**Background**
A distributor sells ready-built aircraft to filming crews and hobby pilots. It needs a long range FPV quadcopter: four rotors, a live picture in the pilot's goggles, and long flights on a large pack that the customer owns. The maker builds model aircraft. It has no supply of carbon-fibre sheet, and it assembles by hand with simple fixtures.

**Goals**
- No propeller in the middle 110° of the view ahead. The camera is set by hand, from level to 40° up.
- Hover on 340 W or less with the heaviest pack, for 20 minutes on 8,000 mAh with a fifth of the charge left.
- Full thrust of 22 N a rotor for some seconds.
- A broken arm can be changed without scrapping the rest of the frame.
- Side lights may follow as an accessory; the body must be ready for them.
- Price ex works: 230 euros, without pack.

**Constraints**
- 12,000 a year.
- At most 750 g without pack.
- With propellers on, it fits a case of 520 x 450 x 170 mm inside.
- Pack: six cells, 22.2 V, up to 950 g, XT60 plug, held by the pilot's own straps, 15 or 20 mm wide. Pulling the plug takes up to 50 N.
- Outdoors, dry, -10 to 40 °C.
- Lands on hard ground at 1 m/s without damage.
- Works with 5.8 GHz analog goggles and 868/915 MHz radio sets. Video transmitters have M2 holes on 25 x 25 mm; other makes range from 20 x 20 to 29 x 29.
- Settings are made through USB-C with the body closed.

# The design

**What the flight asks of each rotor**

I take 660 g for the aircraft and 950 g for the pack: 1.61 kg, or 15.8 N. Full thrust is 4 x 22 = 88 N, 5.6 times the weight. The pack then presses on its deck with 0.95 x 88 / 1.61 = 52 N.

**Keeping the propellers out of the picture**

| Choice | Taken | Alternative | Why it loses |
|---|---|---|---|
| Rotor layout | Front arms nearly sideways, rear arms swept back | Square X, same 327 mm diagonal and nose | Propellers come within 44° of straight ahead; 55° is needed |
| Propeller | 7.5 inch | 6 inch | Hover takes about 410 W |
| | | 10 inch, same layout scaled up | About 610 mm wide; the case has 520 |
| Frame material | Phenolic laminate | Aluminium plates and arms | About 120 cm³ at 2.7 instead of 1.4 g/cm³ brings the aircraft to some 815 g |
| Frame build | Four separate arms | One-piece frame | One broken arm scraps it all |

The front motors stand at x = ±135 and the rear ones at ±124.5, 199 mm apart fore and aft. On each side the discs clear each other by 199.3 - 190.5 = 8.8 mm. The nearest blade lies 61° from straight ahead with the camera at 40°, its worst setting.

**Propeller and motor**

Four 190.5 mm discs need 119 W of ideal power in a hover. With an efficiency of one half in the propeller and three quarters in motor and controller, this is 317 W, plus about 13 W for video and electronics.

| Per rotor | Needed | Available |
|---|---|---|
| Hover torque | 60 W / 890 rad/s = 0.07 N m | 0.18 N m lasting |
| Full-thrust torque | 780 W / 2,094 rad/s = 0.37 N m | 0.38 N m peak, at 50 A |
| Controller current | 50 A | 55 A for seconds |
| Bearing, axial | 22 N | about 140 N, half the static rating |

Direct drive needs no reducer. Twelve wound teeth stand inside a ring of fourteen magnets with 0.2 mm of air between them, so both bearing seats are held to 0.02 mm in one base. The steel ring carries the flux; the spoked cap above it is aluminium. The shaft slides in both bearings, and a squeezed O-ring takes up the play, so the rotor comes out by hand.

**Arms clamped between two plates**

Each 6 mm arm is gripped between two 3 mm plates, the front ones by three M3 screws and the rear ones by four. The roots of left and right arms stop 0.2 mm apart, so a sideways blow passes from arm to arm.

The rear arm is the worse one. It stands free over 122 mm, and its weakest section, at the outermost screw hole, has a lever of 130 mm: 22 x 130 / ((13 - 3.2) x 6² / 6) = 49 MPa, where the laminate bears about 100. This leaves out the hole's notch and fatigue, so drilled arms must first pass a repeated bending test. Stiffness is the price of this material. At 7 GPa the rear motor rises 8 mm at full thrust and 1.5 mm in a hover.

The price aim settles the pattern count. Each arm is flat and can be turned over, so two patterns make four arms. Likewise, one guard serves front left and rear right.

**Nose, deck and tail**

The camera hangs between two upright cheeks whose front edges stand outside the lens's swing, though by only 0.1 mm at its rim. Keyed TPU bushes, squeezed by the pivot screws, hold the tilt.

The top plate is 2 mm thick. The side panels leave 2.2 mm under it at both straps, as most hook-and-loop straps are thicker than 1.2 mm. The USB window opens into the left front notch, since a bar between them would be only 0.35 mm high. A rubber pad lifts the pack clear of the screw heads; at the left rear the dipole's foot stands higher, so the pack must end ahead of it.

At the tail, a TPU block carries the XT60 plug and the video antenna. Four closed sleeves grip two standoffs and take the plug's pull. The radio's dipole stands on the left rear corner.

**Materials and processes**

| Pieces | Material | Process | What it asks of the shape |
|---|---|---|---|
| Plates, arms, cheeks | Phenolic laminate | Drilled, routed | Flat; drilled reliefs where square tabs seat |
| Standoffs | Aluminium 6061-T6 | Turned | Round, tapped from the ends |
| Motor base, bell | Aluminium 7075-T6 | Turned, milled | Bores and seats on one axis |
| Flux ring | Steel S235 | Turned | Plain ring |
| Motor shaft | Stainless 420 | Turned, hardened, ground | Plain ground lengths |
| Panels, light guides, propellers | PC | Moulded | Draft; trailing edges no thinner than 0.75 mm |
| Guards, bushes, tail mount, dipole holder | TPU | Moulded | Draft |
| Wire covers | ASA | Long ones extruded, short ones moulded | Constant section |
| Battery pad, belly feet | Rubber CR | Die cut | Flat |
| Two boards | FR4 | Etched, populated | 30.5 mm hole pattern |

Stator, magnets, bearings, camera, transmitter, receiver, antennas, plugs and screws are bought. An analog camera and transmitter suit the customers' goggles and the price.

**Wires**

Two 12 AWG leads run from the plug over the transmitter to the speed controller. Its capacitor hangs below it, through a window in the middle plate. Three 18 AWG leads follow each arm under taped covers. The flight controller sits on the same four screws, between rubber grommets, and its USB-C socket looks out through the left panel. The 12 V transmitter socket alone has five ways, so a 5 V plug can't be mistaken for it.

**Assembly and changing an arm**

1. Lay the arms on the lower plate, add the middle plate with its press nuts, then screws and standoffs.
2. Fit guards and motors, transmitter, receiver, belly feet and tail block.
3. Solder the leads while the speed controller lies open; add covers and flight controller.
4. Set in the camera cage, snap on the panels, fit top plate, dipole, pad and video antenna.
5. Propellers go on last.

To change an arm, take off the top plate, that side's panel and the flight controller, which covers the motor pads. Then unsolder three leads and remove that arm's screws. The other three arms keep the plates together.

**Check against the brief**

| Target | Verdict |
|---|---|
| 110° clear view | Met: 122° at the worst tilt |
| Tilt 0 to 40° | Met: level, the camera clears the top plate by 36 - 35.5 = 0.5 mm; the bushes' pins stop it at 40° |
| 340 W hover | To be tested; about 330 W worked out |
| 20 minutes | To be tested; 178 Wh x 0.8 / 340 W = 25 minutes |
| 22 N a rotor | To be tested; torque margin is only 2%, and the plug, rated for 60 A, then carries about 180 A. The flight controller must therefore cut back to 60 A before the plug overheats, which isn't in the model yet; a heating test sets the seconds |
| Arm replaceable | Met |
| Ready for lights | Met in the body: windows and light guides are in the panels; no socket is set aside for the lights, so the flight controller must gain one |
| 750 g | Met: 660 g |
| Case | Met: 461 x 390 x 150 mm |
| 950 g pack, straps | Partly met: straps up to 2.2 mm thick, front and rear, and both widths fit the notches of 33 and 37.5 mm; to be tried with pilots' own straps; 17 MPa in the top plate at its slots |
| 50 N plug pull | To be tested |
| -10 to 40 °C | To be tested |
| Landing at 1 m/s | To be tested with the heaviest pack on; the belly feet give 1.6 mm if four share the blow evenly, and the screw heads stand 2 mm clear |
| Goggles, radio, transmitter patterns, USB-C | Met: 5.8 GHz analog video, 868/915 MHz receiver, slots from 20 x 20 to 29 x 29 mm, and a 10.2 x 4.9 mm window round the 8.94 x 3.26 mm USB-C shell |
| 230 euros | Not costed, which must be done for 12,000 a year before release; served by flat routed parts, shared arm and guard patterns, and analog video |

Weak spots:
- The soft arms will limit how sharply the flight controller can be tuned. An 8 mm arm would be 2.4 times as stiff for about 30 g more in all. Test flights have to settle the thickness.
- In a hard landing the arms give more than the 2 mm under the transmitter's screw heads, so the belly touches. At 1 m/s it does so too: stopping in 2 mm takes 1.61 x 1² / (2 x 0.002) = 400 N. Six rubber feet under the lower plate therefore reach down to the level of the guards' soles. The four under the arm roots do the work: 452 mm² of 50 Shore A rubber, 4 mm thick and about 5.3 MPa stiff in this shape, make 600 N/mm. They take up the 805 N mm of the fall in √(2 x 805 / 600) = 1.6 mm, with a peak of about 980 N. But the pack's middle, at y = -12, lies near the rear pair at y = -3. That pair alone would give √(2 x 805 / 300) = 2.3 mm, and the screw heads would touch. Each foot's share, the tail's included, is still to be worked out, and the feet moved or enlarged to suit. The pack then presses on its deck with 0.95 x 980 / 1.61 = 580 N. A stiff pack can bend the top plate between its standoffs no further than the 2 mm pad gives, which means about 30 MPa; whether the pack itself bears the blow over the screw heads must be tested.
- The holder carries the dipole's lower tip 5 mm above the guards' soles; 10 mm lower, it would bend at each landing. The case still leaves 170 - 150 = 20 mm of height. But the lower whip passes only 5.5 mm outside the rear left propeller, so safe room beside the blades is still missed. How far off the dipole must stand has to be worked out from the sway of whip and holder and the bend of the arm.
- The speed controller sheds an estimated 15 to 17 W at lasting load and will overheat in still air. A temperature sensor on its board must therefore throttle the motors back, but the model still lacks one; a test must show that a hover at 40 °C stays below that limit.
- At full thrust the motor's O-ring carries the 22 N pull; whether the rotor stays seated must be tested.

I haven't yet put the dipole's move away from the blades, the change to the belly feet, the current and temperature limits or the socket for the lights into the model that follows. They hold up the release.

design.py (build123d, millimetres) builds the pieces and their assembly, and ends with product, the parts list, where each made piece names the folder of its shop programs. Its other words: bodies: what moves as one, the first standing still; joins: how the copies of a body hold; joints: a tree, each at 0 in the pose drawn; holds_by: the pair that keeps a setting, or hand, or load; stops: copies that meet at the end of a range; cables: drawn only; order: each copy with the way it comes from, and how far; show: about six seconds of the product at work; in_place: wound, tied or threaded where it sits; carries: the load of its use; yearly: how many are made in a year; spec: the ratings, loads, sizes and flows of such a product; drives: what moves each axis; tools: tool points with their payload; balances: it walks, flies, swims or balances; tolerances: datums, sizes and fits that matter, by piece. Part 1 of 2:

FILE: design.py
"""Long range FPV quadcopter, 7.5 inch deadcat. The nose points to -y, the aircraft's left is +x."""

import functools
import math

from build123d import *


# ---------------------------------------------------------------- layout
FRONT_MOTOR, REAR_MOTOR = (135, -99.5), (124.5, 99.5)  # left side
FRONT_SWEEP, REAR_SWEEP = -11.5, 45.5  # the left arms' directions
FRONT_BLADE, REAR_BLADE = 44.5, -11
LOWER_T, ARM_T, MIDDLE_T, TOP_T, CHEEK_T, PAD_T = 3, 6, 3, 2, 2.5, 2
SOLE_Z = 0  # the guards stand on the floor
GUARD_DEPTH, BAY_H = 7, 20
ARM_Z = SOLE_Z + GUARD_DEPTH
LOWER_Z, MIDDLE_Z = ARM_Z - LOWER_T, ARM_Z + ARM_T
BAY_Z = MIDDLE_Z + MIDDLE_T
TOP_Z = BAY_Z + BAY_H
DECK_Z = TOP_Z + TOP_T

M3_CLEAR, M2_CLEAR = 3.2, 2.2
NOSE_POST, FRONT_POST, REAR_POST, TAIL_POST = (17.5, -122.5), (10, -87.5), (10, -3), (12.5, 75.5)
M3_CORE = 2.5
POST_D, POST_EDGE, TAIL_POST_H, POST_THREAD = 5, 0.2, TOP_Z - ARM_Z, 9  # thread depth
STACK_Y, STACK_PITCH = -42.5, 30.5  # 30.5 x 30.5 flight stack
FRONT_STACK, REAR_STACK = [(STACK_PITCH / 2, STACK_Y + s * STACK_PITCH / 2) for s in (-1, 1)]
FRONT_BOLT, REAR_BOLT, ROOT_BOLT = (39, -80), (33, 6.5), (STACK_PITCH / 2, -14.5)
NUTS = [FRONT_BOLT, FRONT_STACK, REAR_STACK, ROOT_BOLT, REAR_BOLT]
NUT_SHANK, NUT_BITE, NUT_DEPTH, NUT_FLANGE, NUT_FLANGE_T = 4.5, 0.08, 2.8, 6.5, 0.6

ARM_W, MOTOR_PCD, SHAFT_HOLE = 13, 19, 8  # motor face: 4 x M3 on a 19 circle
ARM_PAD = [(-17, -ARM_W / 2, 3), (-10, -14, 12), (14, -14, 14), (13.8, 4, 6), (22.5, 11.5, 1), (10, 16, 20), (-5, 15.5, 14), (-17, ARM_W / 2, 3)]
FRONT_ROOT = [(21, -83, 6), (14, -93, 5), (4.5, -93, 5), (4.5, -80, 3), (0.1, -75, 1), (0.1, -63, 1), (9, -52, 2), (19.3, -52, 2), (19.3, -69.3, 12)]  # inner edges
REAR_ROOT = [(19.3, -16.8, 10), (19.3, -33, 2), (0.1, -33, 1), (0.1, -28, 1), (5.6, -26, 2), (5.6, 2, 3), (19.5, 2, 3)]  # inner edges
LOBES = [(42, -89, 5), (47.5, -82, 5), (43.5, -73.5, 5), (19.5, -68.5, 12), (19.5, -19, 10), (42, 4.5, 5), (40, 12.5, 5), (32, 14, 5)]
LOWER_EDGE = [(4, -87.5, 3), (6, -93.5, 4), (14, -93.5, 4), (21, -85, 6), *LOBES, (17.5, 1.5, 2), (17.5, 26, 2), (15.5, 29, 2), (15.5, 48.5, 2),
              (17.5, 51.5, 2), (17.5, 62, 10), (16.6, 79.5, 4)]
MIDDLE_EDGE = [(10.8, -114.8, 8), (10.8, -126.3, 1), (21.5, -126.3, 3.5), (21.5, -120, 3), (18.5, -118, 2), (18.5, -85, 6), *LOBES, (19, 2, 3), (14, 6, 3)]
TOP_EDGE = [(8, -117.5, 8), (11.5, -126.3, 1), (21.5, -126.3, 3.5), (21.5, -120, 3), (18.5, -118, 2), (18.5, -94, 2), (16.5, -91.5, 2), (16.5, -13, 2),
            (18.5, -10, 2), (18.5, 3, 2), (16.5, 6, 2), (16.5, 79.3, 3), (9.5, 79.3, 2), (7, 77, 2)]
NOSE_HOLES = [((0, -103.5), 4), ((5, -97), 2), ((12.8, -100.5), 2)]
CAPACITOR_WINDOW = (11.6, 28, -12.5)  # width, length, y of its middle
VTX_Y, VTX_PITCH, VTX_SLOTS = 39, 25, (20, 29)  # 25 x 25 transmitter, in slots for other patterns
SLOT_X, SLOT_W, SLOT_SKEW, SLOT_CORNER, TOP_SLOT = 2.5, 5.5, 2.5, 1.2, (33, 51)
PAD_SLOTS = [(-75.5, -69.5), (-64.5, -46.5), (-41.5, -21), (9.5, 15), (20.5, 63)]
PAD_EDGE = [(0, -84, 2), (16, -76, 2), (16, -9.5, 1), (12.5, -6.7, 1), (6.3, -6.7, 3.6), (6.3, 0.7, 3.6), (12.5, 0.7, 1), (16, 4.5, 1), (16, 63, 2), (6, 70.5, 2)]
BELLY_FEET, BELLY_FOOT_D = [(28, -78), (24, -3), (10, 63)], 12  # under the arm roots and the tail, level with the guards' soles
CHEEK_X, TAB_PLAY, RELIEF_D = 12, 0.2, 1.5
TOP_TABS, LOWER_TABS = [(-118.5, -114), (-110, -105.5)], [(-115, -108.5)]
CHEEK_NOSE = [(-126.8, -BAY_H / 2, 0), (-126.8, -12, 0.5), (-132, -12, 2), (-137.4, -5.5, 8), (-137, 5, 10), (-130, BAY_H / 2, 4)]
CHEEK_REAR, CHEEK_WINDOW = -103.5, (8.5, 11)

# ---------------------------------------------------------------- camera, 19 x 19 with M2 in each side
CAMERA_Y, CAMERA_Z, CAMERA_TILT = -126, BAY_Z + BAY_H / 2, 20
CAMERA_W, CAMERA_FRONT, CAMERA_BACK, LENS_D, LENS_RIM, LENS_TIP = 19, 2.3, 7, 14, 7.6, 10.2
BUSH_D, BUSH_BOSS, BUSH_SEAT, BUSH_WELL = 14, 2.2, 3.5, 4.2  # seat: from the camera to the screw's head, which lies in the well
BUSH_SQUEEZE = 0.2  # flange, boss and key are this much larger than their room
TILT_RANGE, STOP_D, STOP_H = 40, 2.4, 2  # the stop pin behind the camera, and the key in line with it
STOP_R = (CAMERA_BACK + STOP_D / 2) / math.cos(math.radians(TILT_RANGE))

# ---------------------------------------------------------------- motor 2809, heights above the arm
FOOT_H, BASE_D, BASE_WAIST, SCALLOP_R = 4, 25, 7.6, 7
LEAD_IN = 0.3
TUBE_D, TUBE_H, STATOR_SEAT_D, TUBE_BORE = 13, 17.5, 14.5, 9.6
BEARING_BORE, BEARING_D, BEARING_W, BEARING_RING, LOW_BEARING_Z = 5, 11, 5, 6.9, 3.5  # 685
BEARING_SEAT = BEARING_D - 0.015  # N6, with retaining compound for when the motor is hot
JOURNAL_D = BEARING_BORE - 0.01  # slides in both inner rings: the rotor goes in and comes out by hand, and the O-ring preloads both bearings
STATOR_D, STATOR_H, STATOR_Z, YOKE_D, TEETH, TOOTH_W, COIL_END = 28, 9, 8.2, 16.4, 12, 2.2, 2
BELL_D, RING_BORE, RING_Z, RING_H = 33, 30.4, 8, 12
POLES, MAGNET_W, MAGNET_H, AIR_GAP = 14, 4.8, 9.7, 0.2
SPIGOT_H, SPIGOT_BORE, PRESS, SHAFT_PRESS = 2, 28.6, 0.03, 0.015
COMB_H, COMB_PLAY = 1, 0.1  # the spigot ends in teeth that space the magnets
BELL_Z, BELL_RIM, BELL_CROWN, BELL_H, SEAT_D = RING_Z + RING_H, 1.2, 3.7, 4.5, 13
WINDOW_R, WINDOW_SPANS, WINDOW_CORNER = (7.8, 14.1), (66, 34), 1.6
SHAFT_D, SHAFT_Z, SHAFT_TOP, SHAFT_END, COLLAR_D, THREAD_Z, END_THREAD = 5, 2.65, 39, 0.6, 6.6, 29, 7  # M5 propeller thread
ORING_CORD, ORING_SQUEEZED = 1.2, LOW_BEARING_Z - SHAFT_Z

# ---------------------------------------------------------------- propeller 7.5 x 3.7 x 3
PROP_R, PROP_PITCH, BLADES, HUB_D, HUB_H, HUB_BORE = 95.25, 94, 3, 13.5, 7, 5.1
BLADE_ROWS = [  # radius, width in plan, thickness, rise of the mid chord
    (3.5, 8, 2.6, 0), (10, 10.6, 2.5, 0), (19, 13.8, 2.2, -0.1), (30, 15, 1.9, -0.3), (43, 14.6, 1.7, -0.4), (57, 13, 1.55, -0.6),
    (71, 10.8, 1.4, -0.8), (83, 8.7, 1.3, -0.9), (91, 7, 1.2, -1.1), (PROP_R, 4.2, 1.2, -1.4)]
BLADE_RISE, BLADE_CAMBER = 5.8, 0.03
NOSE_LAND, TAIL_LAND = 0.5, 0.75  # tips and trailing edges are as thin as the shop moulds polycarbonate
AEROFOIL = [(0, 0), (0.04, 0.52), (0.13, 0.88), (0.33, 1), (0.65, 0.78), (1, 0)]  # share of the chord, share of the thickness
CORE_R, CORE_D, CORE_DEPTH = 4.7, 1.9, 5.4  # in the hub
PROP_Z = BELL_Z + BELL_H + HUB_H / 2

# ---------------------------------------------------------------- guards and wire covers
GUARD_WALL, GUARD_PLAY, GUARD_SOLE, GUARD_FLOOR, GUARD_BORE, GUARD_MOUTH = 1.2, 0.1, 0.42, 2, 6.2, -14
MOTOR_SCREWS, GUARD_SCREWS = ([Pos(0, 0, z) * hole for hole in PolarLocations(MOTOR_PCD / 2, 2, start)] for z, start in ((0, 45), (-GUARD_FLOOR, 135)))  # the heads' seats
DRAFT = 1
COVER_SECTION = [(5.4, 0), (4.6, 2.7), (3.4, 3.6), (-3.4, 3.6), (-4.6, 2.7), (-5.4, 0), (-3.8, 0), (-3.5, 2.2), (-3, 2.6), (3, 2.6), (3.5, 2.2), (3.8, 0)]
FRONT_COVER, REAR_COVER = (19, 81), (25, 114)  # from and to, measured from the motor
ROOT_COVER_L, ROOT_COVER_AT, LEAD_CLIMB = 9, (101.5, 134), 10  # short covers on the middle plate, front and rear; the leads climb to it over this length

# ---------------------------------------------------------------- side panels: (y, z) with z from the guards' soles
PANEL_WALL, RELIEF = 1.5, 0.4
PANEL_PLAN = [(16.5, -112), (16.5, -5), (19.2, 5), (19.2, 73), (18, 96)]  # outer face (x, y)
PANEL_EDGE = [(-105, 16), (-79, 16), (-77, 20.8), (-70, 20.8), (-57, 16.2), (-53.5, 16.2), (-51, 7.6), (-34, 7.6), (-31.5, 16.2), (-28, 16.2), (-15, 20.8),
              (-1, 20.8), (3.5, 16.2), (6.5, 16.2), (7.5, 5.3), (25, 5.3), (29, 10), (48, 10), (51, 5.3), (90, 5.3), (94, 9), (91, 14), (91, 19), (87.5, 23),
              (93, 31), (93, 41.5), (88, 41.5), (82, 35.9), (59, 35.9), (56.5, 33.8), (19, 33.8), (16.5, 35.9), (-22, 35.9), (-26, 33.8), (-59, 33.8),
              (-63, 35.9), (-105, 35.9), (-105, 33), (-109, 31), (-109, 24.5), (-105, 22)]
BULGE_X, BULGE_CROWN, BULGE_FLAT, BULGE_HALF = 24.5, (18, 22), 11, 36
BULGE_TOP, BULGE_UNDER, BULGE_CORNER = 0.23, 0.17, (0.24, 0.15)  # slopes of its facets
RAISED = [[(-112, 14), (-100, 14), (-100, 23), (-94, 27), (-94, 38), (-112, 38)], [(11, 3), (27, 3), (27, 14), (19, 14)],
          [(50, 3), (70, 3), (70, 10), (64, 15), (50, 15)], [(77, 3), (96, 3), (96, 21.5), (85, 21.5), (82, 18), (82, 10)]]
SUNK = [[(-49, 9), (-36, 9), (-34.5, 16), (-38, 22), (-47, 22), (-50.5, 16)], [(28, 13), (48, 13), (51, 17), (51, 31), (25, 31), (25, 17)]]
STROKES, STROKE_W = [[(31.8, 33.7), (29.6, 30.8)], [(28.3, 33.7), (26, 30.3), (23.8, 28.2)]], 1.4  # measured from the stack's middle
ZIGZAG, ZIGZAG_W, BAR_L, ZIGZAG_AT = [(-3.8, -2.3), (-1.5, -0.1), (1.5, 0.1), (3.8, 2.3)], 1.6, 8.2, [(13.5, 23), (67, 20.3)]
LIGHT_BACK, LIGHT_T = [(23.5, 26.5), (33.5, 30), (33.5, 35), (22, 35), (22, 28)], 1.2
VENT, VENT_W, STUDS, STUD_D = [(46.5, 25), (47.7, 23.8)], 1.4, [(23.5, 29.4), (52.5, 29.4)], 2.2
USB_X, USB_WINDOW, USB_PLUG, USB_GAP = 22.1, (10.2, 4.9), (12.6, 6.8), 0.4  # USB-C: mouth, window round the 8.94 x 3.26 shell, flat for the plug's overmould
EYE_W, EYE_BORE, EYE_Z, EYE_H = 7, 5.1, 22, 2.5
UPPER_EYE_Z = TOP_Z - SOLE_Z - 0.1 - EYE_H
CLIP_THROAT, CLIP_MOUTH, CLIP_STROKE = 4.5, 5.6, 3  # the eyes open inward and snap on the standoffs
SLIT_Y, SLIT_END = (1.1, 2.2), 4.9  # two slits behind each eye free its prongs, and leave a stop between them

# ---------------------------------------------------------------- tail mount: y up its slope, z along the antenna
TAIL_LEAN, TAIL_ORIGIN = 40, (100.3, 25.7)  # the origin is the middle of the antenna's face
TAIL_W, SHELF_W, TAIL_CHAMFER, TAIL_FRONT, TAIL_HEEL = 30, 27, 1.5, 71, (80, 83)
SLEEVE_D, SLEEVE_BORE, SLEEVE_H, SLEEVE_TOP = 8.8, POST_D - 0.2, 6, UPPER_EYE_Z - 0.1  # two closed sleeves grip each standoff
CLIP_NOTCH, SLEEVE_NOTCH = (9.5, 79.6), (9.9, 78.3)  # x and y of the corners above the sleeves, where the panel's clip lies, and between them
SHELF_LOW, SHELF_T, STEP_Y, PLUG_Z, PLUG_Y, ROOF_Y = -7.2, 2.2, 8.3, 6, 14.8, 21
RIDGE, RIDGE_W, GROOVES, GROOVE_DEPTH = 1, 19, (-4.5, 0, 4.5), 0.3
LUG_X, LUG_SOLE = (12.9, 16), 8.2
LUG = [(TAIL_HEEL[1], LUG_SOLE), (114.5, LUG_SOLE), (117.5, 13), (114.5, 17.8), (TAIL_HEEL[1], 17.8)]
LUG_SLOT, LUG_HOLE = ((104.5, 13), 5.5, 4), ((112.5, 13), 2)
TAIL_POCKET, POCKET_X = [(80.5, 19.8), (86.5, 19.8), (86.5, 34), (80.5, 31)], 10.6
XT_PLAY, CHANNEL_DRAFT, PLUG_NUT, PLUG_NUT_Z, NUT_SLOT = 0.3, 0.6, (4, 4, 1.2), 0.2, (4.05, 2.8)  # the plug's square M2 nuts slide in from the sides
XT_BODY, XT_FLANGE, XT_SCREWS, XT_PINS, XT_DEPTH = (15.8, 8.2), (26.5, 9.6, 2), 20.5, 7.2, 12  # XT60 panel plug
SMA_D, SMA_HOLE, SMA_SCREWS, SMA_FLANGE, SMA_BARREL = 6.35, 6.5, 12.2, (16, 5.7, 1.7), 9.5  # SMA, 1/4-36, two-hole flange
SMA_NUT_Z, SMA_NUT_H, STALK_D, STALK_L, CAP_D, CAP_L, CAP_DISH = 2.6, 8, 3.6, 99.5, 13.5, 13.5, (7.5, 0.4)

# ---------------------------------------------------------------- dipole and its holder: z along the dipole, from its middle
DIPOLE_AT, DIPOLE_Z, DIPOLE_BACK, DIPOLE_IN = (24.9, 87.3), SOLE_Z + 5, 9.5, 0  # the lower tip clears the ground
DIPOLE_L, WHIP_D, TIP_D, TIP_L, TEE_D, TEE_L, STUB_D, STUB_L = 147, 1.2, 3.2, 10.5, 5.4, 26, 3.2, 12.5
MAST_X, MAST_Y, SHELF_X, HOLDER_SHELF, HOLDER_FOOT = (-9.5, -3.5), (-6.5, 2.5), 7, 2.6, (5, 7.4, 2.5)  # foot: past its screw, width, thickness
STUB_GRIP = 0.3  # the holder's bore stretches by this round the stub
SHELF_Y, SHELF_CORNER, SHELF_EYE, NECK_D = (MAST_Y[0], 4.5), 3, 3.9, 3.6  # the tee's necks sit in closed eyes
SHELF_Z = TEE_L / 2 + 0.3 + HOLDER_SHELF / 2
BUTTRESS_X, HEEL_Y = -1.8, (72, 81.5)  # below the shelves the mast spreads to a heel, keyed on the top plate's edge
MAST_POCKETS, POCKET_W, POCKET_DEPTH = [(-36, -17), (-12, -3), (3, 12)], 4, 2.4

# ---------------------------------------------------------------- boards and what lies in the bays
BOARD_T, BOARD_HOLE, GROMMET_D, GROMMET_ENDS = 1.6, 4, 6, (2.2, 3.7)  # as squeezed by a tenth, when the screws stand 0.9 out of their nuts
GROMMET_H = sum(GROMMET_ENDS) + BOARD_T
STACK_Z = BAY_Z + NUT_FLANGE_T
ESC_Z, FC_Z = STACK_Z + GROMMET_ENDS[0], STACK_Z + GROMMET_H + GROMMET_ENDS[1]
ESC_END = 28
ESC_EDGE = [(10.5, -ESC_END, 1), (13, -25, 1), (13, -19.2, 1), (19.2, -19.2, 3.5), (19.2, -13.6, 1), (20.5, -12.2, 1)]
ESC_EDGE += [(x, -y, r) for x, y, r in ESC_EDGE[::-1]]
FC_EDGE, USB_TONGUE = [(19.2, -19.2, 3.5), (19.2, 19.2, 3.5)], [(19.2, -7.7, 1), (20.9, -6, 1), (20.9, 6, 1), (19.2, 7.7, 1)]
PHASE_X, PHASE_PITCH, BATTERY_PAD, USB_RISE = 18.5, 4, (3.9, 23.8), 1.6  # the battery pads lie behind the flight controller, open from above
CAPACITOR_D, CAPACITOR_L, CAPACITOR_Y, CAPACITOR_LEGS, LEG_D, LEG_Y, LEG_PROUD = 10, 20, -20.5, 5, 0.6, -23.2, 0.8
ESC_SOCKET, FC_SOCKETS = (0, -ESC_END), {"esc": (-3.6, -19.2), "camera": (6.6, -19.2), "vtx": (-7.9, 19.2), "gps": (0.5, 19.2), "receiver": (8.4, 19.2)}
VTX_SIZE, VTX_FOOT, RECEIVER, RECEIVER_Y = (31.5, 37, 10), 3, (18, 11, 4.5), 64.5
PHASE_D, BATTERY_D = 2.2, 4.2  # 18 and 12 AWG, silicone
LANE, LEAD_BOW = PHASE_D + 0.1, 9.6
BOARD_CORNERS = [((13.6, -70, ESC_Z + 2.6), (1, -0.9, -0.9)), ((13.7, -13.2, ESC_Z + 1.8), (1, 1.1, -0.8))]  # where the motor leads leave the speed controller, front and rear, and their way

SLOPE = math.tan(math.radians(DRAFT))
BASE_UP = (Align.CENTER, Align.CENTER, Align.MIN)
BASE_DOWN = (Align.CENTER, Align.CENTER, Align.MAX)


def both(points):
    """Each place on the left, then its twin on the right."""
    return [(s * x, y) for x, y in points for s in (1, -1)]


def whole(half):
    """A symmetric outline from the corners of its left half."""
    return [*half, *((-x, y, r) for x, y, r in reversed(half) if x)]


def outline(corners, plane=Plane.XY):
    """A face from corners (x, y) or (x, y, radius)."""
    with BuildSketch(plane) as sketch:
        Polygon(*[c[:2] for c in corners], align=None)
        for x, y, r in (c for c in corners if len(c) > 2 and c[2]):
            fillet(sketch.vertices().sort_by_distance((x, y, 0))[0], r)
    face = sketch.sketch.face()
    return face if face.normal_at().dot(plane.z_dir) > 0 else -face


def stroke(points, width, plane):
    """A band with round ends along points."""
    with BuildSketch(plane) as sketch:
        with BuildLine():
            FilletPolyline(*points, radius=width) if len(points) > 2 else Line(*points)
            offset(amount=width / 2)
        make_face()
    return sketch.sketch


def turned(points):
    """A solid of revolution about z from (radius, z)."""
    return Solid.revolve(outline(points, Plane.XZ), 360, Axis.Z)


def side(x):
    """The plane of a side view, (y, z), at x."""
    return Plane.YZ.offset(x)


def arm_place(motor, sweep, z=ARM_Z):
    return Pos(*motor, z) * Rot(0, 0, sweep)


def arm(motor, sweep, hand, root, bolts):
    """Origin under the motor, x outward. hand: the side of the horn that guards the bell."""
    local = lambda x, y: tuple((arm_place(motor, sweep, 0).inverse() * Pos(x, y)).position)[:2]
    pad = [(x, hand * y, r) for x, y, r in ARM_PAD][::hand]
    inner = [(*local(x, y), r) for x, y, r in root][::-1]
    inner[0], inner[-1] = (inner[0][0], ARM_W / 2, inner[0][2]), (inner[-1][0], -ARM_W / 2, inner[-1][2])
    with BuildPart() as part:
        with BuildSketch():
            add(outline(pad + inner))
            Circle(SHAFT_HOLE / 2, mode=Mode.SUBTRACT)
            with PolarLocations(MOTOR_PCD / 2, 4, 45):
                Circle(M3_CLEAR / 2, mode=Mode.SUBTRACT)
            with Locations(*[local(*p) for p in bolts]):
                Circle(M3_CLEAR / 2, mode=Mode.SUBTRACT)
        extrude(amount=ARM_T)
    return part.part


def make_front_arm():
    return arm(FRONT_MOTOR, FRONT_SWEEP, -1, FRONT_ROOT, [FRONT_POST, FRONT_BOLT, FRONT_STACK])


def make_rear_arm():
    return arm(REAR_MOTOR, REAR_SWEEP, 1, REAR_ROOT, [REAR_POST, REAR_BOLT, ROOT_BOLT, REAR_STACK])


def tab_slots(tabs):
    """For the cheeks' tabs, with a drilled relief at each corner."""
    with BuildSketch() as slots:
        for y0, y1 in tabs:
            with Locations(*both([(CHEEK_X + CHEEK_T / 2, (y0 + y1) / 2)])):
                Rectangle(CHEEK_T + TAB_PLAY, y1 - y0 + TAB_PLAY)
                with GridLocations(CHEEK_T + TAB_PLAY, y1 - y0 + TAB_PLAY, 2, 2):
                    Circle(RELIEF_D / 2)
    return slots.sketch


def slot_corners(span, corner):
    (y0, y1), x0, x1 = span, SLOT_X, SLOT_X + SLOT_W
    return [(x0, y0, corner), (x1, y0 + SLOT_SKEW, corner), (x1, y1 + SLOT_SKEW, corner), (x0, y1, corner)]


def deck_slots(spans, corner):
    with BuildSketch() as slots:
        for span in spans:
            add(outline(slot_corners(span, corner)))
        mirror(about=Plane.YZ)
    return slots.sketch


def make_lower_plate():
    near, far = VTX_SLOTS
    with BuildPart() as part:
        with BuildSketch():
            add(outline(whole(LOWER_EDGE)))
            with Locations(*both([FRONT_POST, REAR_POST, TAIL_POST, *NUTS])):
                Circle(M3_CLEAR / 2, mode=Mode.SUBTRACT)
            with Locations((0, VTX_Y)):
                with PolarLocations((near + far) / 2 / math.sqrt(2), 4, 45):
                    SlotCenterToCenter((far - near) / math.sqrt(2), M2_CLEAR, mode=Mode.SUBTRACT)
        extrude(amount=LOWER_T)
    return part.part


def make_middle_plate():
    width, length, y = CAPACITOR_WINDOW
    with BuildPart() as part:
        with BuildSketch():
            add(outline(whole(MIDDLE_EDGE)))
            with Locations(*both([NOSE_POST, FRONT_POST, REAR_POST])):
                Circle(M3_CLEAR / 2, mode=Mode.SUBTRACT)
            with Locations(*both(NUTS)):
                Circle(NUT_SHANK / 2, mode=Mode.SUBTRACT)
            for at, d in NOSE_HOLES:
                with Locations(*set(both([at]))):
                    Circle(d / 2, mode=Mode.SUBTRACT)
            with Locations((0, y)):
                RectangleRounded(width, length, 1.6, mode=Mode.SUBTRACT)
            add(tab_slots(LOWER_TABS), mode=Mode.SUBTRACT)
        extrude(amount=MIDDLE_T)
    return part.part


def make_top_plate():
    with BuildPart() as part:
        with BuildSketch():
            add(outline(whole(TOP_EDGE)))
            with Locations(*both([NOSE_POST, FRONT_POST, REAR_POST, TAIL_POST])):
                Circle(M3_CLEAR / 2, mode=Mode.SUBTRACT)
            add(tab_slots(TOP_TABS), mode=Mode.SUBTRACT)
            add(deck_slots([TOP_SLOT], 1.6), mode=Mode.SUBTRACT)
        extrude(amount=TOP_T)
    return part.part


def make_camera_cheek():
    """Flat, with the camera's pivot at the origin; x runs aft, y up."""
    top, low = BAY_H / 2, -BAY_H / 2
    tabs = lambda spans, edge, rise: [p for y0, y1 in spans for p in ((y0, edge), (y0, edge + rise), (y1, edge + rise), (y1, edge))]
    above, below = tabs(TOP_TABS, top, TOP_T), tabs(LOWER_TABS, low, -MIDDLE_T)
    corners = [*CHEEK_NOSE, *above, (CHEEK_REAR, top), (CHEEK_REAR, low), *below[::-1]]
    with BuildPart() as part:
        with BuildSketch():
            add(outline([(y - CAMERA_Y, *rest) for y, *rest in corners]))
            with Locations(*[(y - CAMERA_Y, z) for y, z, *_ in (CHEEK_NOSE[0], *above, *below) if z in (top, low)]):
                Circle(RELIEF_D / 2, mode=Mode.SUBTRACT)
            SlotOverall(CHEEK_WINDOW[1], CHEEK_WINDOW[0], rotation=90, mode=Mode.SUBTRACT)
            with Locations((STOP_R, 0)):
                Circle((STOP_D - BUSH_SQUEEZE) / 2, mode=Mode.SUBTRACT)  # for the bush's key
        extrude(amount=CHEEK_T)
    return part.part


def make_battery_pad():
    with BuildPart() as part:
        with BuildSketch():
            add(outline(whole(PAD_EDGE)))
            add(deck_slots(PAD_SLOTS, SLOT_CORNER), mode=Mode.SUBTRACT)
        extrude(amount=PAD_T)
    return part.part


def make_belly_foot():
    with BuildPart() as part:
        Cylinder(BELLY_FOOT_D / 2, LOWER_Z - SOLE_Z, align=BASE_UP)
    return part.part


def standoff(length):
    with BuildPart() as part:
        Cylinder(POST_D / 2, length, align=BASE_UP)
        chamfer(part.edges().filter_by(GeomType.CIRCLE), POST_EDGE)
        Hole(M3_CORE / 2)
        with Locations((0, 0, POST_THREAD / 2), (0, 0, length - POST_THREAD / 2)):
            Cylinder(1.5, POST_THREAD, mode=Mode.SUBTRACT)  # M3
    return part.part


def make_standoff():
    return standoff(BAY_H)


def make_tail_standoff():
    return standoff(TAIL_POST_H)


# ================================================================ motor
def make_motor_base():
    with BuildPart() as part:
        with BuildSketch():
            Circle(BASE_D / 2)
            with PolarLocations(BASE_WAIST + SCALLOP_R, 4):
                Circle(SCALLOP_R, mode=Mode.SUBTRACT)  # four feet; air and leads pass between them
        extrude(amount=FOOT_H)
        add(turned([(0, FOOT_H), (STATOR_SEAT_D / 2, FOOT_H), (STATOR_SEAT_D / 2, STATOR_Z), (TUBE_D / 2, STATOR_Z), (TUBE_D / 2, TUBE_H - LEAD_IN), (TUBE_D / 2 - LEAD_IN, TUBE_H), (0, TUBE_H)]))
        r, low, high = BEARING_SEAT / 2, LOW_BEARING_Z + BEARING_W, TUBE_H - BEARING_W
        add(turned([(0, 0), (r + LEAD_IN, 0), (r, LEAD_IN), (r, low), (TUBE_BORE / 2, low), (TUBE_BORE / 2, high), (r, high), (r, TUBE_H - LEAD_IN), (r + LEAD_IN, TUBE_H), (0, TUBE_H)]), mode=Mode.SUBTRACT)
        with PolarLocations(MOTOR_PCD / 2, 4, 45):
            Cylinder(1.5, FOOT_H, align=BASE_UP, mode=Mode.SUBTRACT)  # M3
    return part.part


def bell_window(middle, span):
    """Between two spokes that widen outward."""
    inner, outer = WINDOW_R
    with BuildSketch() as window:
        Circle(outer)
        Circle(inner, mode=Mode.SUBTRACT)
        Polygon((0, 0), *[Vector(2 * outer, 0).rotate(Axis.Z, middle + s * span / 2) for s in (-1, 1)], align=None, mode=Mode.INTERSECT)
        fillet(window.vertices(), WINDOW_CORNER)
    return window.sketch


def make_motor_bell():
    """Its underside, where the shaft's collar bears, is z = 0."""
    r, spigot, bore, end = BELL_D / 2, (RING_BORE + PRESS) / 2, SHAFT_D / 2, -SPIGOT_H - COMB_H
    with BuildPart() as part:
        add(turned([(bore + LEAD_IN, 0), (SPIGOT_BORE / 2, 0), (SPIGOT_BORE / 2, end), (spigot - LEAD_IN, end), (spigot, end + LEAD_IN), (spigot, 0), (r, 0), (r, BELL_RIM / 2),
                    (r - BELL_RIM / 2, BELL_RIM), (SEAT_D / 2, BELL_CROWN), (SEAT_D / 2, BELL_H), (bore, BELL_H), (bore, LEAD_IN)]))
        for k in range(6):
            extrude(bell_window(60 * k, WINDOW_SPANS[k % 2]), amount=BELL_H, mode=Mode.SUBTRACT)
        with BuildSketch(Plane.XY.offset(end)):
            with PolarLocations(spigot, POLES):
                Rectangle(4, MAGNET_W + COMB_PLAY)
        extrude(amount=COMB_H, mode=Mode.SUBTRACT)
    return part.part


def make_flux_ring():
    r, bore = BELL_D / 2, RING_BORE / 2
    with BuildPart() as part:
        add(turned([(bore, 0), (r, 0), (r, RING_H), (bore + LEAD_IN, RING_H), (bore, RING_H - LEAD_IN)]))
    return part.part


def make_motor_shaft():
    """Heights as in the motor. The collar takes the pull of the propeller nut."""
    r, journal, seat = SHAFT_D / 2, JOURNAL_D / 2, (SHAFT_D + SHAFT_PRESS) / 2
    with BuildPart() as part:
        add(turned([(0, SHAFT_Z), (journal - LEAD_IN, SHAFT_Z), (journal, SHAFT_Z + LEAD_IN), (journal, TUBE_H), (COLLAR_D / 2, TUBE_H), (COLLAR_D / 2, BELL_Z),
                    (seat, BELL_Z), (seat, BELL_Z + BELL_H - 0.5), (r, BELL_Z + BELL_H), (r, SHAFT_TOP - SHAFT_END), (r - SHAFT_END, SHAFT_TOP), (0, SHAFT_TOP)]))
        add(turned([(0, SHAFT_Z), (1.5, SHAFT_Z), (1.5, SHAFT_Z + END_THREAD), (1.25, SHAFT_Z + END_THREAD), (1.25, SHAFT_Z + END_THREAD + 1.5), (0, SHAFT_Z + END_THREAD + 2.25)]), mode=Mode.SUBTRACT)  # M3
    return part.part


def make_magnet():
    with BuildPart() as part:
        with BuildSketch():
            Circle(RING_BORE / 2 - 0.02)
            Circle(STATOR_D / 2 + AIR_GAP, mode=Mode.SUBTRACT)
            Rectangle(RING_BORE, MAGNET_W, align=(Align.MIN, Align.CENTER), mode=Mode.INTERSECT)
        extrude(amount=MAGNET_H)
    return part.part


def make_stator_core():
    with BuildPart() as part:
        with BuildSketch():
            Circle(STATOR_D / 2)
            Circle(STATOR_D / 2 - 0.8, mode=Mode.SUBTRACT)
            with PolarLocations(STATOR_D / 2, TEETH, 180 / TEETH):
                Rectangle(3, 1.6, mode=Mode.SUBTRACT)  # slot openings
            with PolarLocations(STATOR_D / 4, TEETH):
                Rectangle(STATOR_D / 2 - 1, TOOTH_W)
            Circle(YOKE_D / 2)
            Circle(TUBE_D / 2 + 0.02, mode=Mode.SUBTRACT)
        extrude(amount=STATOR_H)
    return part.part


def make_stator_winding():
    """Twelve coils, and the ring of wire that links them under the yoke."""
    start, end = YOKE_D / 2 + 0.1, STATOR_D / 2 - 1.2
    with BuildPart() as coil:
        for x, width, rise in ((start, TOOTH_W + 1.8, COIL_END - 0.6), (end, TOOTH_W + 3.8, COIL_END)):
            with BuildSketch(Plane.YZ.offset(x)):
                with Locations((0, STATOR_H / 2)):
                    RectangleRounded(width, STATOR_H + 2 * rise, width * 0.35)
        loft()
        Box(STATOR_D, TOOTH_W, STATOR_H, align=BASE_UP, mode=Mode.SUBTRACT)
    with BuildPart() as part:
        with PolarLocations(0, TEETH):
            add(coil.part)
        add(turned([(start - 0.4, -1.1), (start + 0.8, -1.1), (start + 0.8, -0.2), (start - 0.4, -0.2)]))
    return part.part


def make_bearing_inner_ring():
    with BuildPart() as part:
        Cylinder(BEARING_RING / 2, BEARING_W, align=BASE_UP)
        Hole(BEARING_BORE / 2)
    return part.part


def make_bearing_outer_ring():
    r, race, shield = BEARING_D / 2, BEARING_D / 2 - 0.9, BEARING_RING / 2 + 0.1
    with BuildPart() as part:
        add(turned([(race, 0), (r, 0), (r, BEARING_W), (race, BEARING_W), (race, BEARING_W - 0.3), (shield, BEARING_W - 0.3), (shield, 0.3), (race, 0.3)]))
    return part.part


def make_o_ring():
    with BuildPart() as part:
        Torus((SHAFT_D + ORING_CORD) / 2, ORING_CORD / 2)
    return part.part


# ================================================================ propellers
def blade_chord(row, hand):
    """Leading edge, middle and trailing edge of the camber line. hand 1 turns anticlockwise."""
    radius, width, _, lift = row
    rise = min(width * PROP_PITCH / (2 * math.pi * radius), BLADE_RISE, 0.58 * width)
    return Vector(radius, hand * width / 2, lift + rise / 2), Vector(radius, 0, lift + BLADE_CAMBER * width), Vector(radius, -hand * width / 2, lift - rise / 2)


def blade_section(row, hand):
    """An aerofoil with a round nose, thickest at a third of its chord; the mould parts on a narrow land at each edge."""
    lead, middle, trail = blade_chord(row, hand)
    camber, up = Edge.make_three_point_arc(lead, middle, trail), Vector(0, 0, 0.5)
    land = lambda t: NOSE_LAND if t < 1 / 3 else TAIL_LAND
    skins = [[camber @ t + up * s * (land(t) + full * (row[2] - land(t))) for t, full in AEROFOIL] for s in (1, -1)]
    upper, lower = (Edge.make_spline(skin, parameters=[t for t, _ in AEROFOIL]) for skin in skins)
    return Wire([upper, Edge.make_line(skins[0][-1], skins[1][-1]), lower, Edge.make_line(skins[1][0], skins[0][0])])


def hub_cores():
    """The bore, drafted and tightest under the nut, and six holes from below that keep the hub's walls even."""
    with BuildPart() as cores:
        with Locations((0, 0, -HUB_H / 2)):
            Cone(HUB_BORE / 2 + 0.6 * HUB_H * SLOPE, HUB_BORE / 2, HUB_H, align=BASE_UP)
            with PolarLocations(CORE_R, 2 * BLADES):
                Cone(CORE_D / 2, CORE_D / 2 - CORE_DEPTH * SLOPE, CORE_DEPTH, align=BASE_UP)
    return cores.part


def propeller(hand):
    r, h = HUB_D / 2, HUB_H / 2
    blade = Solid.make_loft([blade_section(row, hand) for row in BLADE_ROWS])
    with BuildPart() as part:
        add(turned([(0, -h), (r - 2 * h * SLOPE, -h), (r, 0), (r - 2 * h * SLOPE, h), (0, h)]).rotate(Axis.Z, 60))
        with PolarLocations(0, BLADES):
            add(blade)
        add(hub_cores(), mode=Mode.SUBTRACT)
    return part.part


def make_propeller_ccw():
    return propeller(1)


def make_propeller_cw():
    return propeller(-1)


# ================================================================ guards and covers
def pad_outline(hand, grow, z, size=1):
    """The arm's tip, grown all round, and shut toward the body."""
    with BuildSketch(Plane.XY.offset(z)) as sketch:
        add(outline([(x, hand * y, r) for x, y, r in ARM_PAD]))
        offset(amount=grow)
        if size != 1:
            scale(by=size, about=(0, 0, 0))
    return sketch.sketch.face()


def guard_room(hand):
    """What the arm takes up in the guard, with the mouth through which it leaves."""
    with BuildPart() as room:
        loft([pad_outline(hand, GUARD_PLAY, 0), pad_outline(hand, GUARD_PLAY + (ARM_T + 1) * SLOPE, ARM_T + 1)], ruled=True)
        with BuildSketch():
            with Locations((GUARD_MOUTH, 0)):
                Rectangle(20, 40, align=(Align.MAX, Align.CENTER))
        extrude(amount=ARM_T + 1, taper=-3)
    return room.part


def guard(hand):
    """The arm's underside is z = 0. Two opposite screws pass clear and clamp the motor hard on the arm; the other two hold the guard by its floor."""
    out, hem = GUARD_PLAY + GUARD_WALL, 0.8
    with BuildPart() as part:
        loft([pad_outline(hand, out, -GUARD_DEPTH, GUARD_SOLE), pad_outline(hand, out, -hem), pad_outline(hand, out + ARM_T * SLOPE, ARM_T)], ruled=True)
        add(guard_room(hand), mode=Mode.SUBTRACT)
        Cone(SHAFT_HOLE / 2, SHAFT_HOLE / 2 + 0.8, GUARD_DEPTH - GUARD_FLOOR, align=BASE_DOWN, mode=Mode.SUBTRACT)
        with Locations(*GUARD_SCREWS):
            Cylinder(M3_CLEAR / 2, GUARD_DEPTH, align=BASE_UP, mode=Mode.SUBTRACT)
        with Locations(*MOTOR_SCREWS, *GUARD_SCREWS):
            Cone(GUARD_BORE / 2 + GUARD_DEPTH * SLOPE, GUARD_BORE / 2, GUARD_DEPTH, align=BASE_DOWN, mode=Mode.SUBTRACT)
    return part.part


def make_arm_guard_a():
    return guard(-1)


def make_arm_guard_b():
    return guard(1)


def wire_cover(span):
    with BuildPart() as part:
        extrude(outline(COVER_SECTION, Plane.YZ), amount=span[1] - span[0])
    return part.part


def make_front_wire_cover():
    return wire_cover(FRONT_COVER)


def make_rear_wire_cover():
    return wire_cover(REAR_COVER)


def root_cover_span():
    """The room between the root cover's drafted ends."""
    with BuildPart() as span:
        with BuildSketch(Plane.XZ):
            Trapezoid(ROOT_COVER_L, 4, 90 - 3 * DRAFT, align=(Align.MIN, Align.MIN))
        extrude(amount=ARM_W, both=True)
    return span.part


def make_root_wire_cover():
    with BuildPart() as part:
        add(wire_cover((0, ROOT_COVER_L)))
        add(root_cover_span(), mode=Mode.INTERSECT)
    return part.part


def make_camera_bush():
    """Its flange lies on the camera, x aft. Boss and key are pressed into the cheek, and the pin ends the camera's tilt."""
    thick = CHEEK_X - CAMERA_W / 2 + BUSH_SQUEEZE
    with BuildPart() as part:
        with BuildSketch():
            Circle(BUSH_D / 2)
            SlotCenterPoint((STOP_R / 2, 0), (STOP_R, 0), 2 * STOP_D)
        extrude(amount=thick)
        with BuildSketch(Plane.XY.offset(thick)):
            SlotOverall(CHEEK_WINDOW[1] + BUSH_SQUEEZE, CHEEK_WINDOW[0] + BUSH_SQUEEZE, rotation=90)
            with Locations((STOP_R, 0)):
                Circle(STOP_D / 2)
        extrude(amount=BUSH_BOSS)
        chamfer(part.edges().group_by(Axis.Z)[-1], LEAD_IN)
        with Locations((STOP_R, 0)):
            Cylinder(STOP_D / 2, STOP_H, align=BASE_DOWN)
        with Locations((0, 0, thick + BUSH_BOSS)):
            CounterBoreHole(M2_CLEAR / 2, BUSH_WELL / 2, thick + BUSH_BOSS - BUSH_SEAT)
    return part.part


# ================================================================ side panels
@functools.cache
def panel_skin(shift):
    """All that lies inside the left panel's faceted face, once this is moved outward by shift."""
    low, high = BULGE_CROWN
    wall, lean = PANEL_PLAN[0][0], (BULGE_X - PANEL_PLAN[0][0]) / (BULGE_HALF - BULGE_FLAT)
    facets = [((BULGE_X, 0, high), (1, 0, BULGE_TOP)), ((BULGE_X, 0, low), (1, 0, -BULGE_UNDER))]
    for s in (1, -1):
        facets += [((wall, s * BULGE_HALF, 0), (1, s * lean, 0)), ((wall, s * (BULGE_HALF - 1), TOP_Z - SOLE_Z), (1, s * BULGE_CORNER[0], BULGE_CORNER[1]))]
    with BuildPart() as skin:
        with Locations((BULGE_X + shift, STACK_Y, -10)):
            Box(BULGE_X + shift - 12, 120, 70, align=(Align.MAX, Align.CENTER, Align.MIN))
        for (x, y, z), normal in facets:
            split(bisect_by=Plane((x + shift, STACK_Y + y, z), z_dir=normal), keep=Keep.BOTTOM)
        plan = [(x + shift, y) for x, y in PANEL_PLAN]
        extrude(outline([(-10, -130), (plan[0][0], -130), *plan[1:], (plan[-1][0], 115), (-10, 115)], Plane.XY.offset(-10)), amount=70)
    return skin.part


def panel_layer(face, inner, outer):
    """The part of a side-view face that lies between two depths of the panel's skin."""
    with BuildPart() as layer:
        extrude(face, amount=30, dir=(1, 0, 0))
        add(panel_skin(outer), mode=Mode.INTERSECT)
        add(panel_skin(inner), mode=Mode.SUBTRACT)
    return layer.part


def light_strokes(way, width):
    return [stroke([(STACK_Y + way * y, z) for y, z in points], width, side(0)) for points in STROKES]


def panel_eyes():
    """Standoff and height of each eye's middle."""
    return [(post, z + EYE_H / 2) for z, posts in ((EYE_Z, (FRONT_POST, REAR_POST)), (UPPER_EYE_Z, (FRONT_POST, REAR_POST, TAIL_POST))) for post in posts]


def clip_opening():
    """Bore, mouth and slits of an eye, about its standoff."""
    barb, slit = -math.sqrt(EYE_BORE ** 2 - CLIP_THROAT ** 2) / 2, SLIT_Y[1] - SLIT_Y[0]
    with BuildSketch() as opening:
        Circle(EYE_BORE / 2)
        Polygon((barb, CLIP_THROAT / 2), (-EYE_BORE / 2, CLIP_MOUTH / 2), (-EYE_BORE / 2, -CLIP_MOUTH / 2), (barb, -CLIP_THROAT / 2), align=None)
        with GridLocations(1, sum(SLIT_Y), 1, 2):
            SlotCenterPoint((SLIT_END / 2, 0), (SLIT_END - slit / 2, 0), slit)
    return opening.sketch


def side_panel(usb):
    port = STACK_Y, FC_Z + BOARD_T + USB_RISE - SOLE_Z
    with BuildPart() as part:
        add(panel_layer(outline(PANEL_EDGE, side(0)), -PANEL_WALL, RELIEF))
        with BuildSketch(side(0), mode=Mode.PRIVATE) as field:
            Rectangle(250, 100)
            for patch in RAISED:
                add(outline(patch), mode=Mode.SUBTRACT)
            with Locations(*STUDS):
                Circle(STUD_D / 2, mode=Mode.SUBTRACT)
        add(panel_layer(field.sketch, 0, 2 * RELIEF), mode=Mode.SUBTRACT)
        for patch in SUNK:
            add(panel_layer(outline(patch, side(0)), -RELIEF, RELIEF), mode=Mode.SUBTRACT)
        for (x, y), z in panel_eyes():
            with BuildPart(mode=Mode.ADD):
                with BuildSketch(side(x - EYE_BORE / 2)):
                    with Locations((y, z)):
                        Rectangle(EYE_W, EYE_H - 0.4)
                extrude(amount=12, taper=-DRAFT)
                add(panel_skin(-PANEL_WALL / 2), mode=Mode.INTERSECT)
                with BuildSketch(Plane((x, y, z))):
                    add(clip_opening())
                extrude(amount=EYE_H, both=True, mode=Mode.SUBTRACT)
        with BuildSketch(side(PANEL_PLAN[0][0] - 2)):
            for way in (1, -1):
                for points in STROKES:
                    add(stroke([(STACK_Y + way * y, z) for y, z in points], STROKE_W, Plane.XY))
            with Locations(*ZIGZAG_AT):
                add(stroke(ZIGZAG, ZIGZAG_W, Plane.XY))
            add(stroke(VENT, VENT_W, Plane.XY))
            if usb:
                with Locations(port):
                    RectangleRounded(*USB_WINDOW, 1.2)
                    Rectangle(USB_WINDOW[0], 5, align=(Align.CENTER, Align.MIN))  # opens into the strap notch
        extrude(amount=12, mode=Mode.SUBTRACT)
        if usb:
            with BuildSketch(side(USB_X + USB_GAP)):
                with Locations(port):
                    RectangleRounded(*USB_PLUG, 2.5)
            extrude(amount=BULGE_X - USB_X, mode=Mode.SUBTRACT)  # lets the plug seat
    return part.part


def make_left_panel():
    return side_panel(True)

def make_right_panel():
    with BuildPart() as part:
        add(mirror(side_panel(False), about=Plane.YZ, mode=Mode.PRIVATE))
    return part.part


def light_guide(way):
    """Fills the two light windows at one end of the bulge, from behind."""
    with BuildPart() as part:
        add(panel_layer(outline([(STACK_Y + way * y, z) for y, z in LIGHT_BACK], side(0)), -PANEL_WALL - LIGHT_T, -PANEL_WALL))
        for face in light_strokes(way, STROKE_W - TAB_PLAY):
            add(panel_layer(face, -PANEL_WALL - LIGHT_T / 2, 0))
    return part.part


def make_light_guide_a():
    return light_guide(-1)


def make_light_guide_b():
    return light_guide(1)


def make_light_bar():
    with BuildPart() as part:
        with BuildSketch():
            add(stroke(ZIGZAG, ZIGZAG_W - TAB_PLAY, Plane.XY))
            Rectangle(BAR_L, BAR_L, mode=Mode.INTERSECT)  # flat ends leave room for the gate's scar
        extrude(amount=PANEL_WALL)
    return part.part


# ================================================================ tail
TAIL = Location(Plane((0, TAIL_ORIGIN[0], SOLE_Z + TAIL_ORIGIN[1]), x_dir=(-1, 0, 0), z_dir=Vector(0, 1, 0).rotate(Axis.X, TAIL_LEAN)))


def tail(y, z):
    """A point of the side view, in the tail mount's (y, z)."""
    return tuple((TAIL.inverse() * Pos(0, y, SOLE_Z + z)).position)[1:]


def tail_edge():
    """The tail mount's corners toward the core, from the top plate down to the lugs."""
    return [tail(TAIL_FRONT, TOP_Z - SOLE_Z - 0.1), tail(TAIL_FRONT, GUARD_DEPTH), tail(TAIL_HEEL[0], GUARD_DEPTH), tail(TAIL_HEEL[1], LUG_SOLE)]


def drafted(y, z, lean, height):
    """Where a face through (y, z), drafted outward by lean (1 or -1), comes down to a height of the side view."""
    level = Plane(TAIL.inverse() * Pos(0, 0, SOLE_Z + height))
    return tuple(Axis((0, y, z), (0, lean * SLOPE, -1)).intersect(level))[1:]


def wedge(half, at, draft):
    """A slab between two drafted planes, 2 x half wide at z = at, that widens upward, or downward if the draft is negative."""
    corners = [(s * (half + (z - at) * math.tan(math.radians(draft))), z) for s, z in ((-1, -50), (1, -50), (1, 30), (-1, 30))]
    return Solid.extrude(outline(corners, Plane.XZ.offset(-60)), (0, -120, 0))


def between_lugs():
    return wedge(LUG_X[0], -10, DRAFT)


def tail_room():
    """The channel through which the leads reach plug and socket."""
    seat, (half, high) = PLUG_Z - XT_FLANGE[2], [(size + XT_PLAY) / 2 for size in XT_BODY]
    corners = [(-30, -45), (-30, -SHELF_T), (PLUG_Y - high - (seat + SHELF_T) * SLOPE, -SHELF_T), (PLUG_Y - high, seat), (PLUG_Y + high, seat), (PLUG_Y + high + (seat + 45) * SLOPE, -45)]
    return Solid.extrude(outline(corners, side(-20)), (40, 0, 0)) & wedge(half, seat, -CHANNEL_DRAFT)


def sleeve_tops():
    """The upper end of each sleeve, with z up its standoff."""
    return [TAIL.inverse() * Pos(*p, SOLE_Z + SLEEVE_TOP) for p in both([TAIL_POST])]


def tail_side_cuts():
    """Notches, nut slot, pocket and lug holes of one side."""
    (slot_at, slot_l, slot_w), (hole_at, hole_d), front = LUG_SLOT, LUG_HOLE, TAIL_FRONT - 1
    with BuildPart() as cuts:
        for (x, y), z0, z1, draft in ((CLIP_NOTCH, SLEEVE_TOP, SLEEVE_TOP + 4, 0), (SLEEVE_NOTCH, GUARD_DEPTH + SLEEVE_H, SLEEVE_TOP - SLEEVE_H, DRAFT)):
            extrude(outline([tail(*p) for p in ((front, z0), (y, z0), (y, z1), (front, z1))], side(x)), amount=9, taper=-draft)
        with BuildSketch(side(XT_BODY[0] / 2)):
            with Locations((PLUG_Y, PLUG_NUT_Z)):
                Rectangle(*NUT_SLOT, align=(Align.CENTER, Align.MAX))
        extrude(amount=9, taper=-CHANNEL_DRAFT)
        extrude(outline([(*tail(*p), 1) for p in TAIL_POCKET], side(POCKET_X)), amount=8, taper=-DRAFT)
        with BuildSketch(side(LUG_X[0] - 1)):
            with Locations(tail(*slot_at)):
                SlotOverall(slot_l, slot_w, rotation=90 + TAIL_LEAN)
            with Locations(tail(*hole_at)):
                Circle(hole_d / 2)
        extrude(amount=7)
    return cuts.part


def tail_moulding():
    edge, top = tail_edge(), TOP_Z - SOLE_Z - 0.1
    low, step = drafted(SHELF_LOW, 0, -1, LUG_SOLE), STEP_Y - PLUG_Z * SLOPE
    with BuildPart() as part:
        extrude(outline([(step, 0), (STEP_Y, PLUG_Z), (ROOF_Y, PLUG_Z), drafted(ROOF_Y, PLUG_Z, 1, top), *edge, low], side(-TAIL_W / 2)), amount=TAIL_W)
        chamfer([e for e in part.edges() if abs(e.center().Y - ROOF_Y) < 1 and abs(e.center().X) > 1], TAIL_CHAMFER)
        extrude(outline([(SHELF_LOW, 0), (step, 0), low], side(-SHELF_W / 2)), amount=SHELF_W)
        with BuildPart():
            with BuildSketch(Plane.XY.offset(PLUG_Z)):
                with Locations((0, ROOF_Y)):
                    Trapezoid(RIDGE_W, RIDGE, 45, align=(Align.CENTER, Align.MIN))
                with Locations(*[(x, ROOF_Y + RIDGE) for x in GROOVES]):
                    RegularPolygon(GROOVE_DEPTH, 4, mode=Mode.SUBTRACT)
            extrude(amount=25, dir=(0, SLOPE, -1))
            split(bisect_by=Plane(TAIL.inverse() * Pos(0, 0, SOLE_Z + top)), keep=Keep.TOP)
        with BuildPart():
            extrude(outline([tail(*p) for p in LUG], side(-LUG_X[1])), amount=2 * LUG_X[1])
            add(between_lugs(), mode=Mode.SUBTRACT)
        with Locations(*sleeve_tops()):
            Cylinder(SLEEVE_D / 2, SLEEVE_TOP - GUARD_DEPTH, align=BASE_DOWN)
        cuts = tail_side_cuts()
        add([tail_room(), cuts, mirror(cuts, about=Plane.YZ, mode=Mode.PRIVATE)], mode=Mode.SUBTRACT)
        with BuildSketch(Plane.XY.offset(PLUG_Z)):
            with Locations((0, PLUG_Y)):
                RectangleRounded(XT_FLANGE[0] + XT_PLAY, XT_FLANGE[1] + XT_PLAY, 3)
        extrude(amount=-XT_FLANGE[2], mode=Mode.SUBTRACT)
        with Locations(*[(x, PLUG_Y, PLUG_Z) for x in (XT_SCREWS / 2, -XT_SCREWS / 2)]):
            Cylinder(M2_CLEAR / 2, PLUG_Z - PLUG_NUT_Z + 1, align=BASE_DOWN, mode=Mode.SUBTRACT)
        Cylinder(SMA_HOLE / 2, SHELF_T, align=BASE_DOWN, mode=Mode.SUBTRACT)
        with GridLocations(SMA_SCREWS, 1, 2, 1):
            Cylinder(M2_CLEAR / 2, SHELF_T, align=BASE_DOWN, mode=Mode.SUBTRACT)
    return part.part


def make_tail_mount():
    with BuildPart() as part:
        add(tail_moulding())
        with Locations(*sleeve_tops()):
            Cylinder(SLEEVE_BORE / 2, SLEEVE_TOP, align=BASE_DOWN, mode=Mode.SUBTRACT)
    return part.part


def make_battery_plug():
    """XT60 panel plug; the flange's face is z = 0."""
    width, height = XT_BODY
    with BuildPart() as part:
        with BuildSketch():
            RectangleRounded(*XT_FLANGE[:2], 2.9)
            with GridLocations(XT_SCREWS, 1, 2, 1):
                Circle(1.2, mode=Mode.SUBTRACT)
        extrude(amount=-XT_FLANGE[2])
        Box(width, height, XT_DEPTH, align=BASE_DOWN)
        w, h = width / 2 - 0.9, height / 2 - 0.7
        extrude(outline([(-w, -h), (w - 2, -h), (w, 2 - h), (w, h - 2), (w - 2, h), (-w, h)]), amount=-8, mode=Mode.SUBTRACT)  # keyed
        with Locations((0, 0, -8)):
            with GridLocations(XT_PINS, 1, 2, 1):
                Cylinder(1.75, XT_DEPTH, align=BASE_DOWN, mode=Mode.SUBTRACT)
    return part.part


def make_battery_pin():
    with BuildPart() as part:
        add(turned([(0, -1), (1.2, -1), (1.75, -1.8), (1.75, -XT_DEPTH), (2.2, -XT_DEPTH), (2.2, -XT_DEPTH - 4), (0, -XT_DEPTH - 4)]))
    return part.part


def make_antenna_socket():
    """SMA; the flange's front is z = 0."""
    length, width, thick = SMA_FLANGE
    with BuildPart() as part:
        with BuildSketch():
            SlotOverall(length, width)
            with GridLocations(SMA_SCREWS, 1, 2, 1):
                Circle(1, mode=Mode.SUBTRACT)  # M2
        extrude(amount=-thick)
        Cylinder(SMA_D / 2, SMA_BARREL, align=BASE_UP)
        Cylinder(1.6, thick + 4, align=BASE_DOWN)
    return part.part


def make_antenna_nut():
    with BuildPart() as part:
        with BuildSketch():
            RegularPolygon(4, 6, major_radius=False, rotation=30)
        extrude(amount=SMA_NUT_H - 2.5)
        Cylinder(3.8, SMA_NUT_H, align=BASE_UP)
        Cylinder(SMA_D / 2, SMA_BARREL - SHELF_T - SMA_NUT_Z, align=BASE_UP, mode=Mode.SUBTRACT)
    return part.part


def make_video_antenna():
    start, r, cap = SMA_NUT_Z + SMA_NUT_H, STALK_D / 2, CAP_D / 2
    with BuildPart() as part:
        add(turned([(0, start), (3.1, start), (3.1, start + 9), (2.2, start + 13), (2.2, start + 19), (r, start + 20), (r, STALK_L), (cap, STALK_L, 1.5),
                    (cap - 0.3, STALK_L + CAP_L, 1.5), (0, STALK_L + CAP_L)]))
        with Locations((0, 0, STALK_L + CAP_L)):
            Cylinder(CAP_DISH[0] / 2, CAP_DISH[1], align=BASE_DOWN, mode=Mode.SUBTRACT)
    return part.part


# ================================================================ dipole
DIPOLE_TURN = Rot(-DIPOLE_BACK, -DIPOLE_IN, 0)
DIPOLE = Pos(*DIPOLE_AT, (DIPOLE_TURN * Pos(0, 0, DIPOLE_L / 2 - TIP_D / 2)).position.Z + TIP_D / 2 + DIPOLE_Z) * DIPOLE_TURN
HOLDER = Pos(DIPOLE.position) * Rot(-DIPOLE_BACK, 0, 0)


def make_dipole():
    end, tip, whip, tee, eye, neck = DIPOLE_L / 2, TIP_D / 2, WHIP_D / 2, TEE_D / 2, NECK_D / 2, TEE_L / 2 + HOLDER_SHELF
    half = [(tee, 4), (eye, TEE_L / 2), (eye, neck), (whip, neck), (whip, end - TIP_L), (tip, end - TIP_L + 1), (tip, end, tip - 0.1), (0, end)]
    with BuildPart() as part:
        add(turned([*((r, -z, *c) for r, z, *c in half[::-1]), *half]))
        with Locations(Rot(0, DIPOLE_IN - 90, 0)):
            Cylinder(STUB_D / 2, STUB_L, align=BASE_UP)
    return part.part


def holder_deck():
    """The top plate's face round the left tail screw, in the holder's frame."""
    return Plane(HOLDER.inverse() * Pos(*TAIL_POST, DECK_Z))


def holder(y, z):
    """A point of the side view, in the holder's (y, z)."""
    return tuple((HOLDER.inverse() * Pos(0, y, z)).position)[1:]


def shelf_eyes():
    """Upper and lower eye: on the dipole's axis, and square to the deck like the screw hole."""
    return [Pos(-z * math.tan(math.radians(DIPOLE_IN)), 0, z) * Rot(DIPOLE_BACK, 0, 0) for z in (SHELF_Z, -SHELF_Z)]


def mast_pockets():
    """The three pockets down the mast's outer face."""
    with BuildPart() as pockets:
        with BuildSketch(side(MAST_X[1] - POCKET_DEPTH)):
            for z0, z1 in MAST_POCKETS:
                with Locations((sum(MAST_Y) / 2, (z0 + z1) / 2)):
                    RectangleRounded(POCKET_W, z1 - z0, 1)
        extrude(amount=POCKET_DEPTH + BUTTRESS_X - MAST_X[1], taper=-DRAFT)
    return pockets.part


def plate_room():
    """What the top plate takes up under the holder's foot, with the room below it."""
    with BuildPart() as room:
        with Locations(Location(holder_deck()) * Pos(TOP_EDGE[-3][0] - TAIL_POST[0], 1)):
            Box(12, 18, 20, align=(Align.MAX, Align.CENTER, Align.MAX))
    return room.part
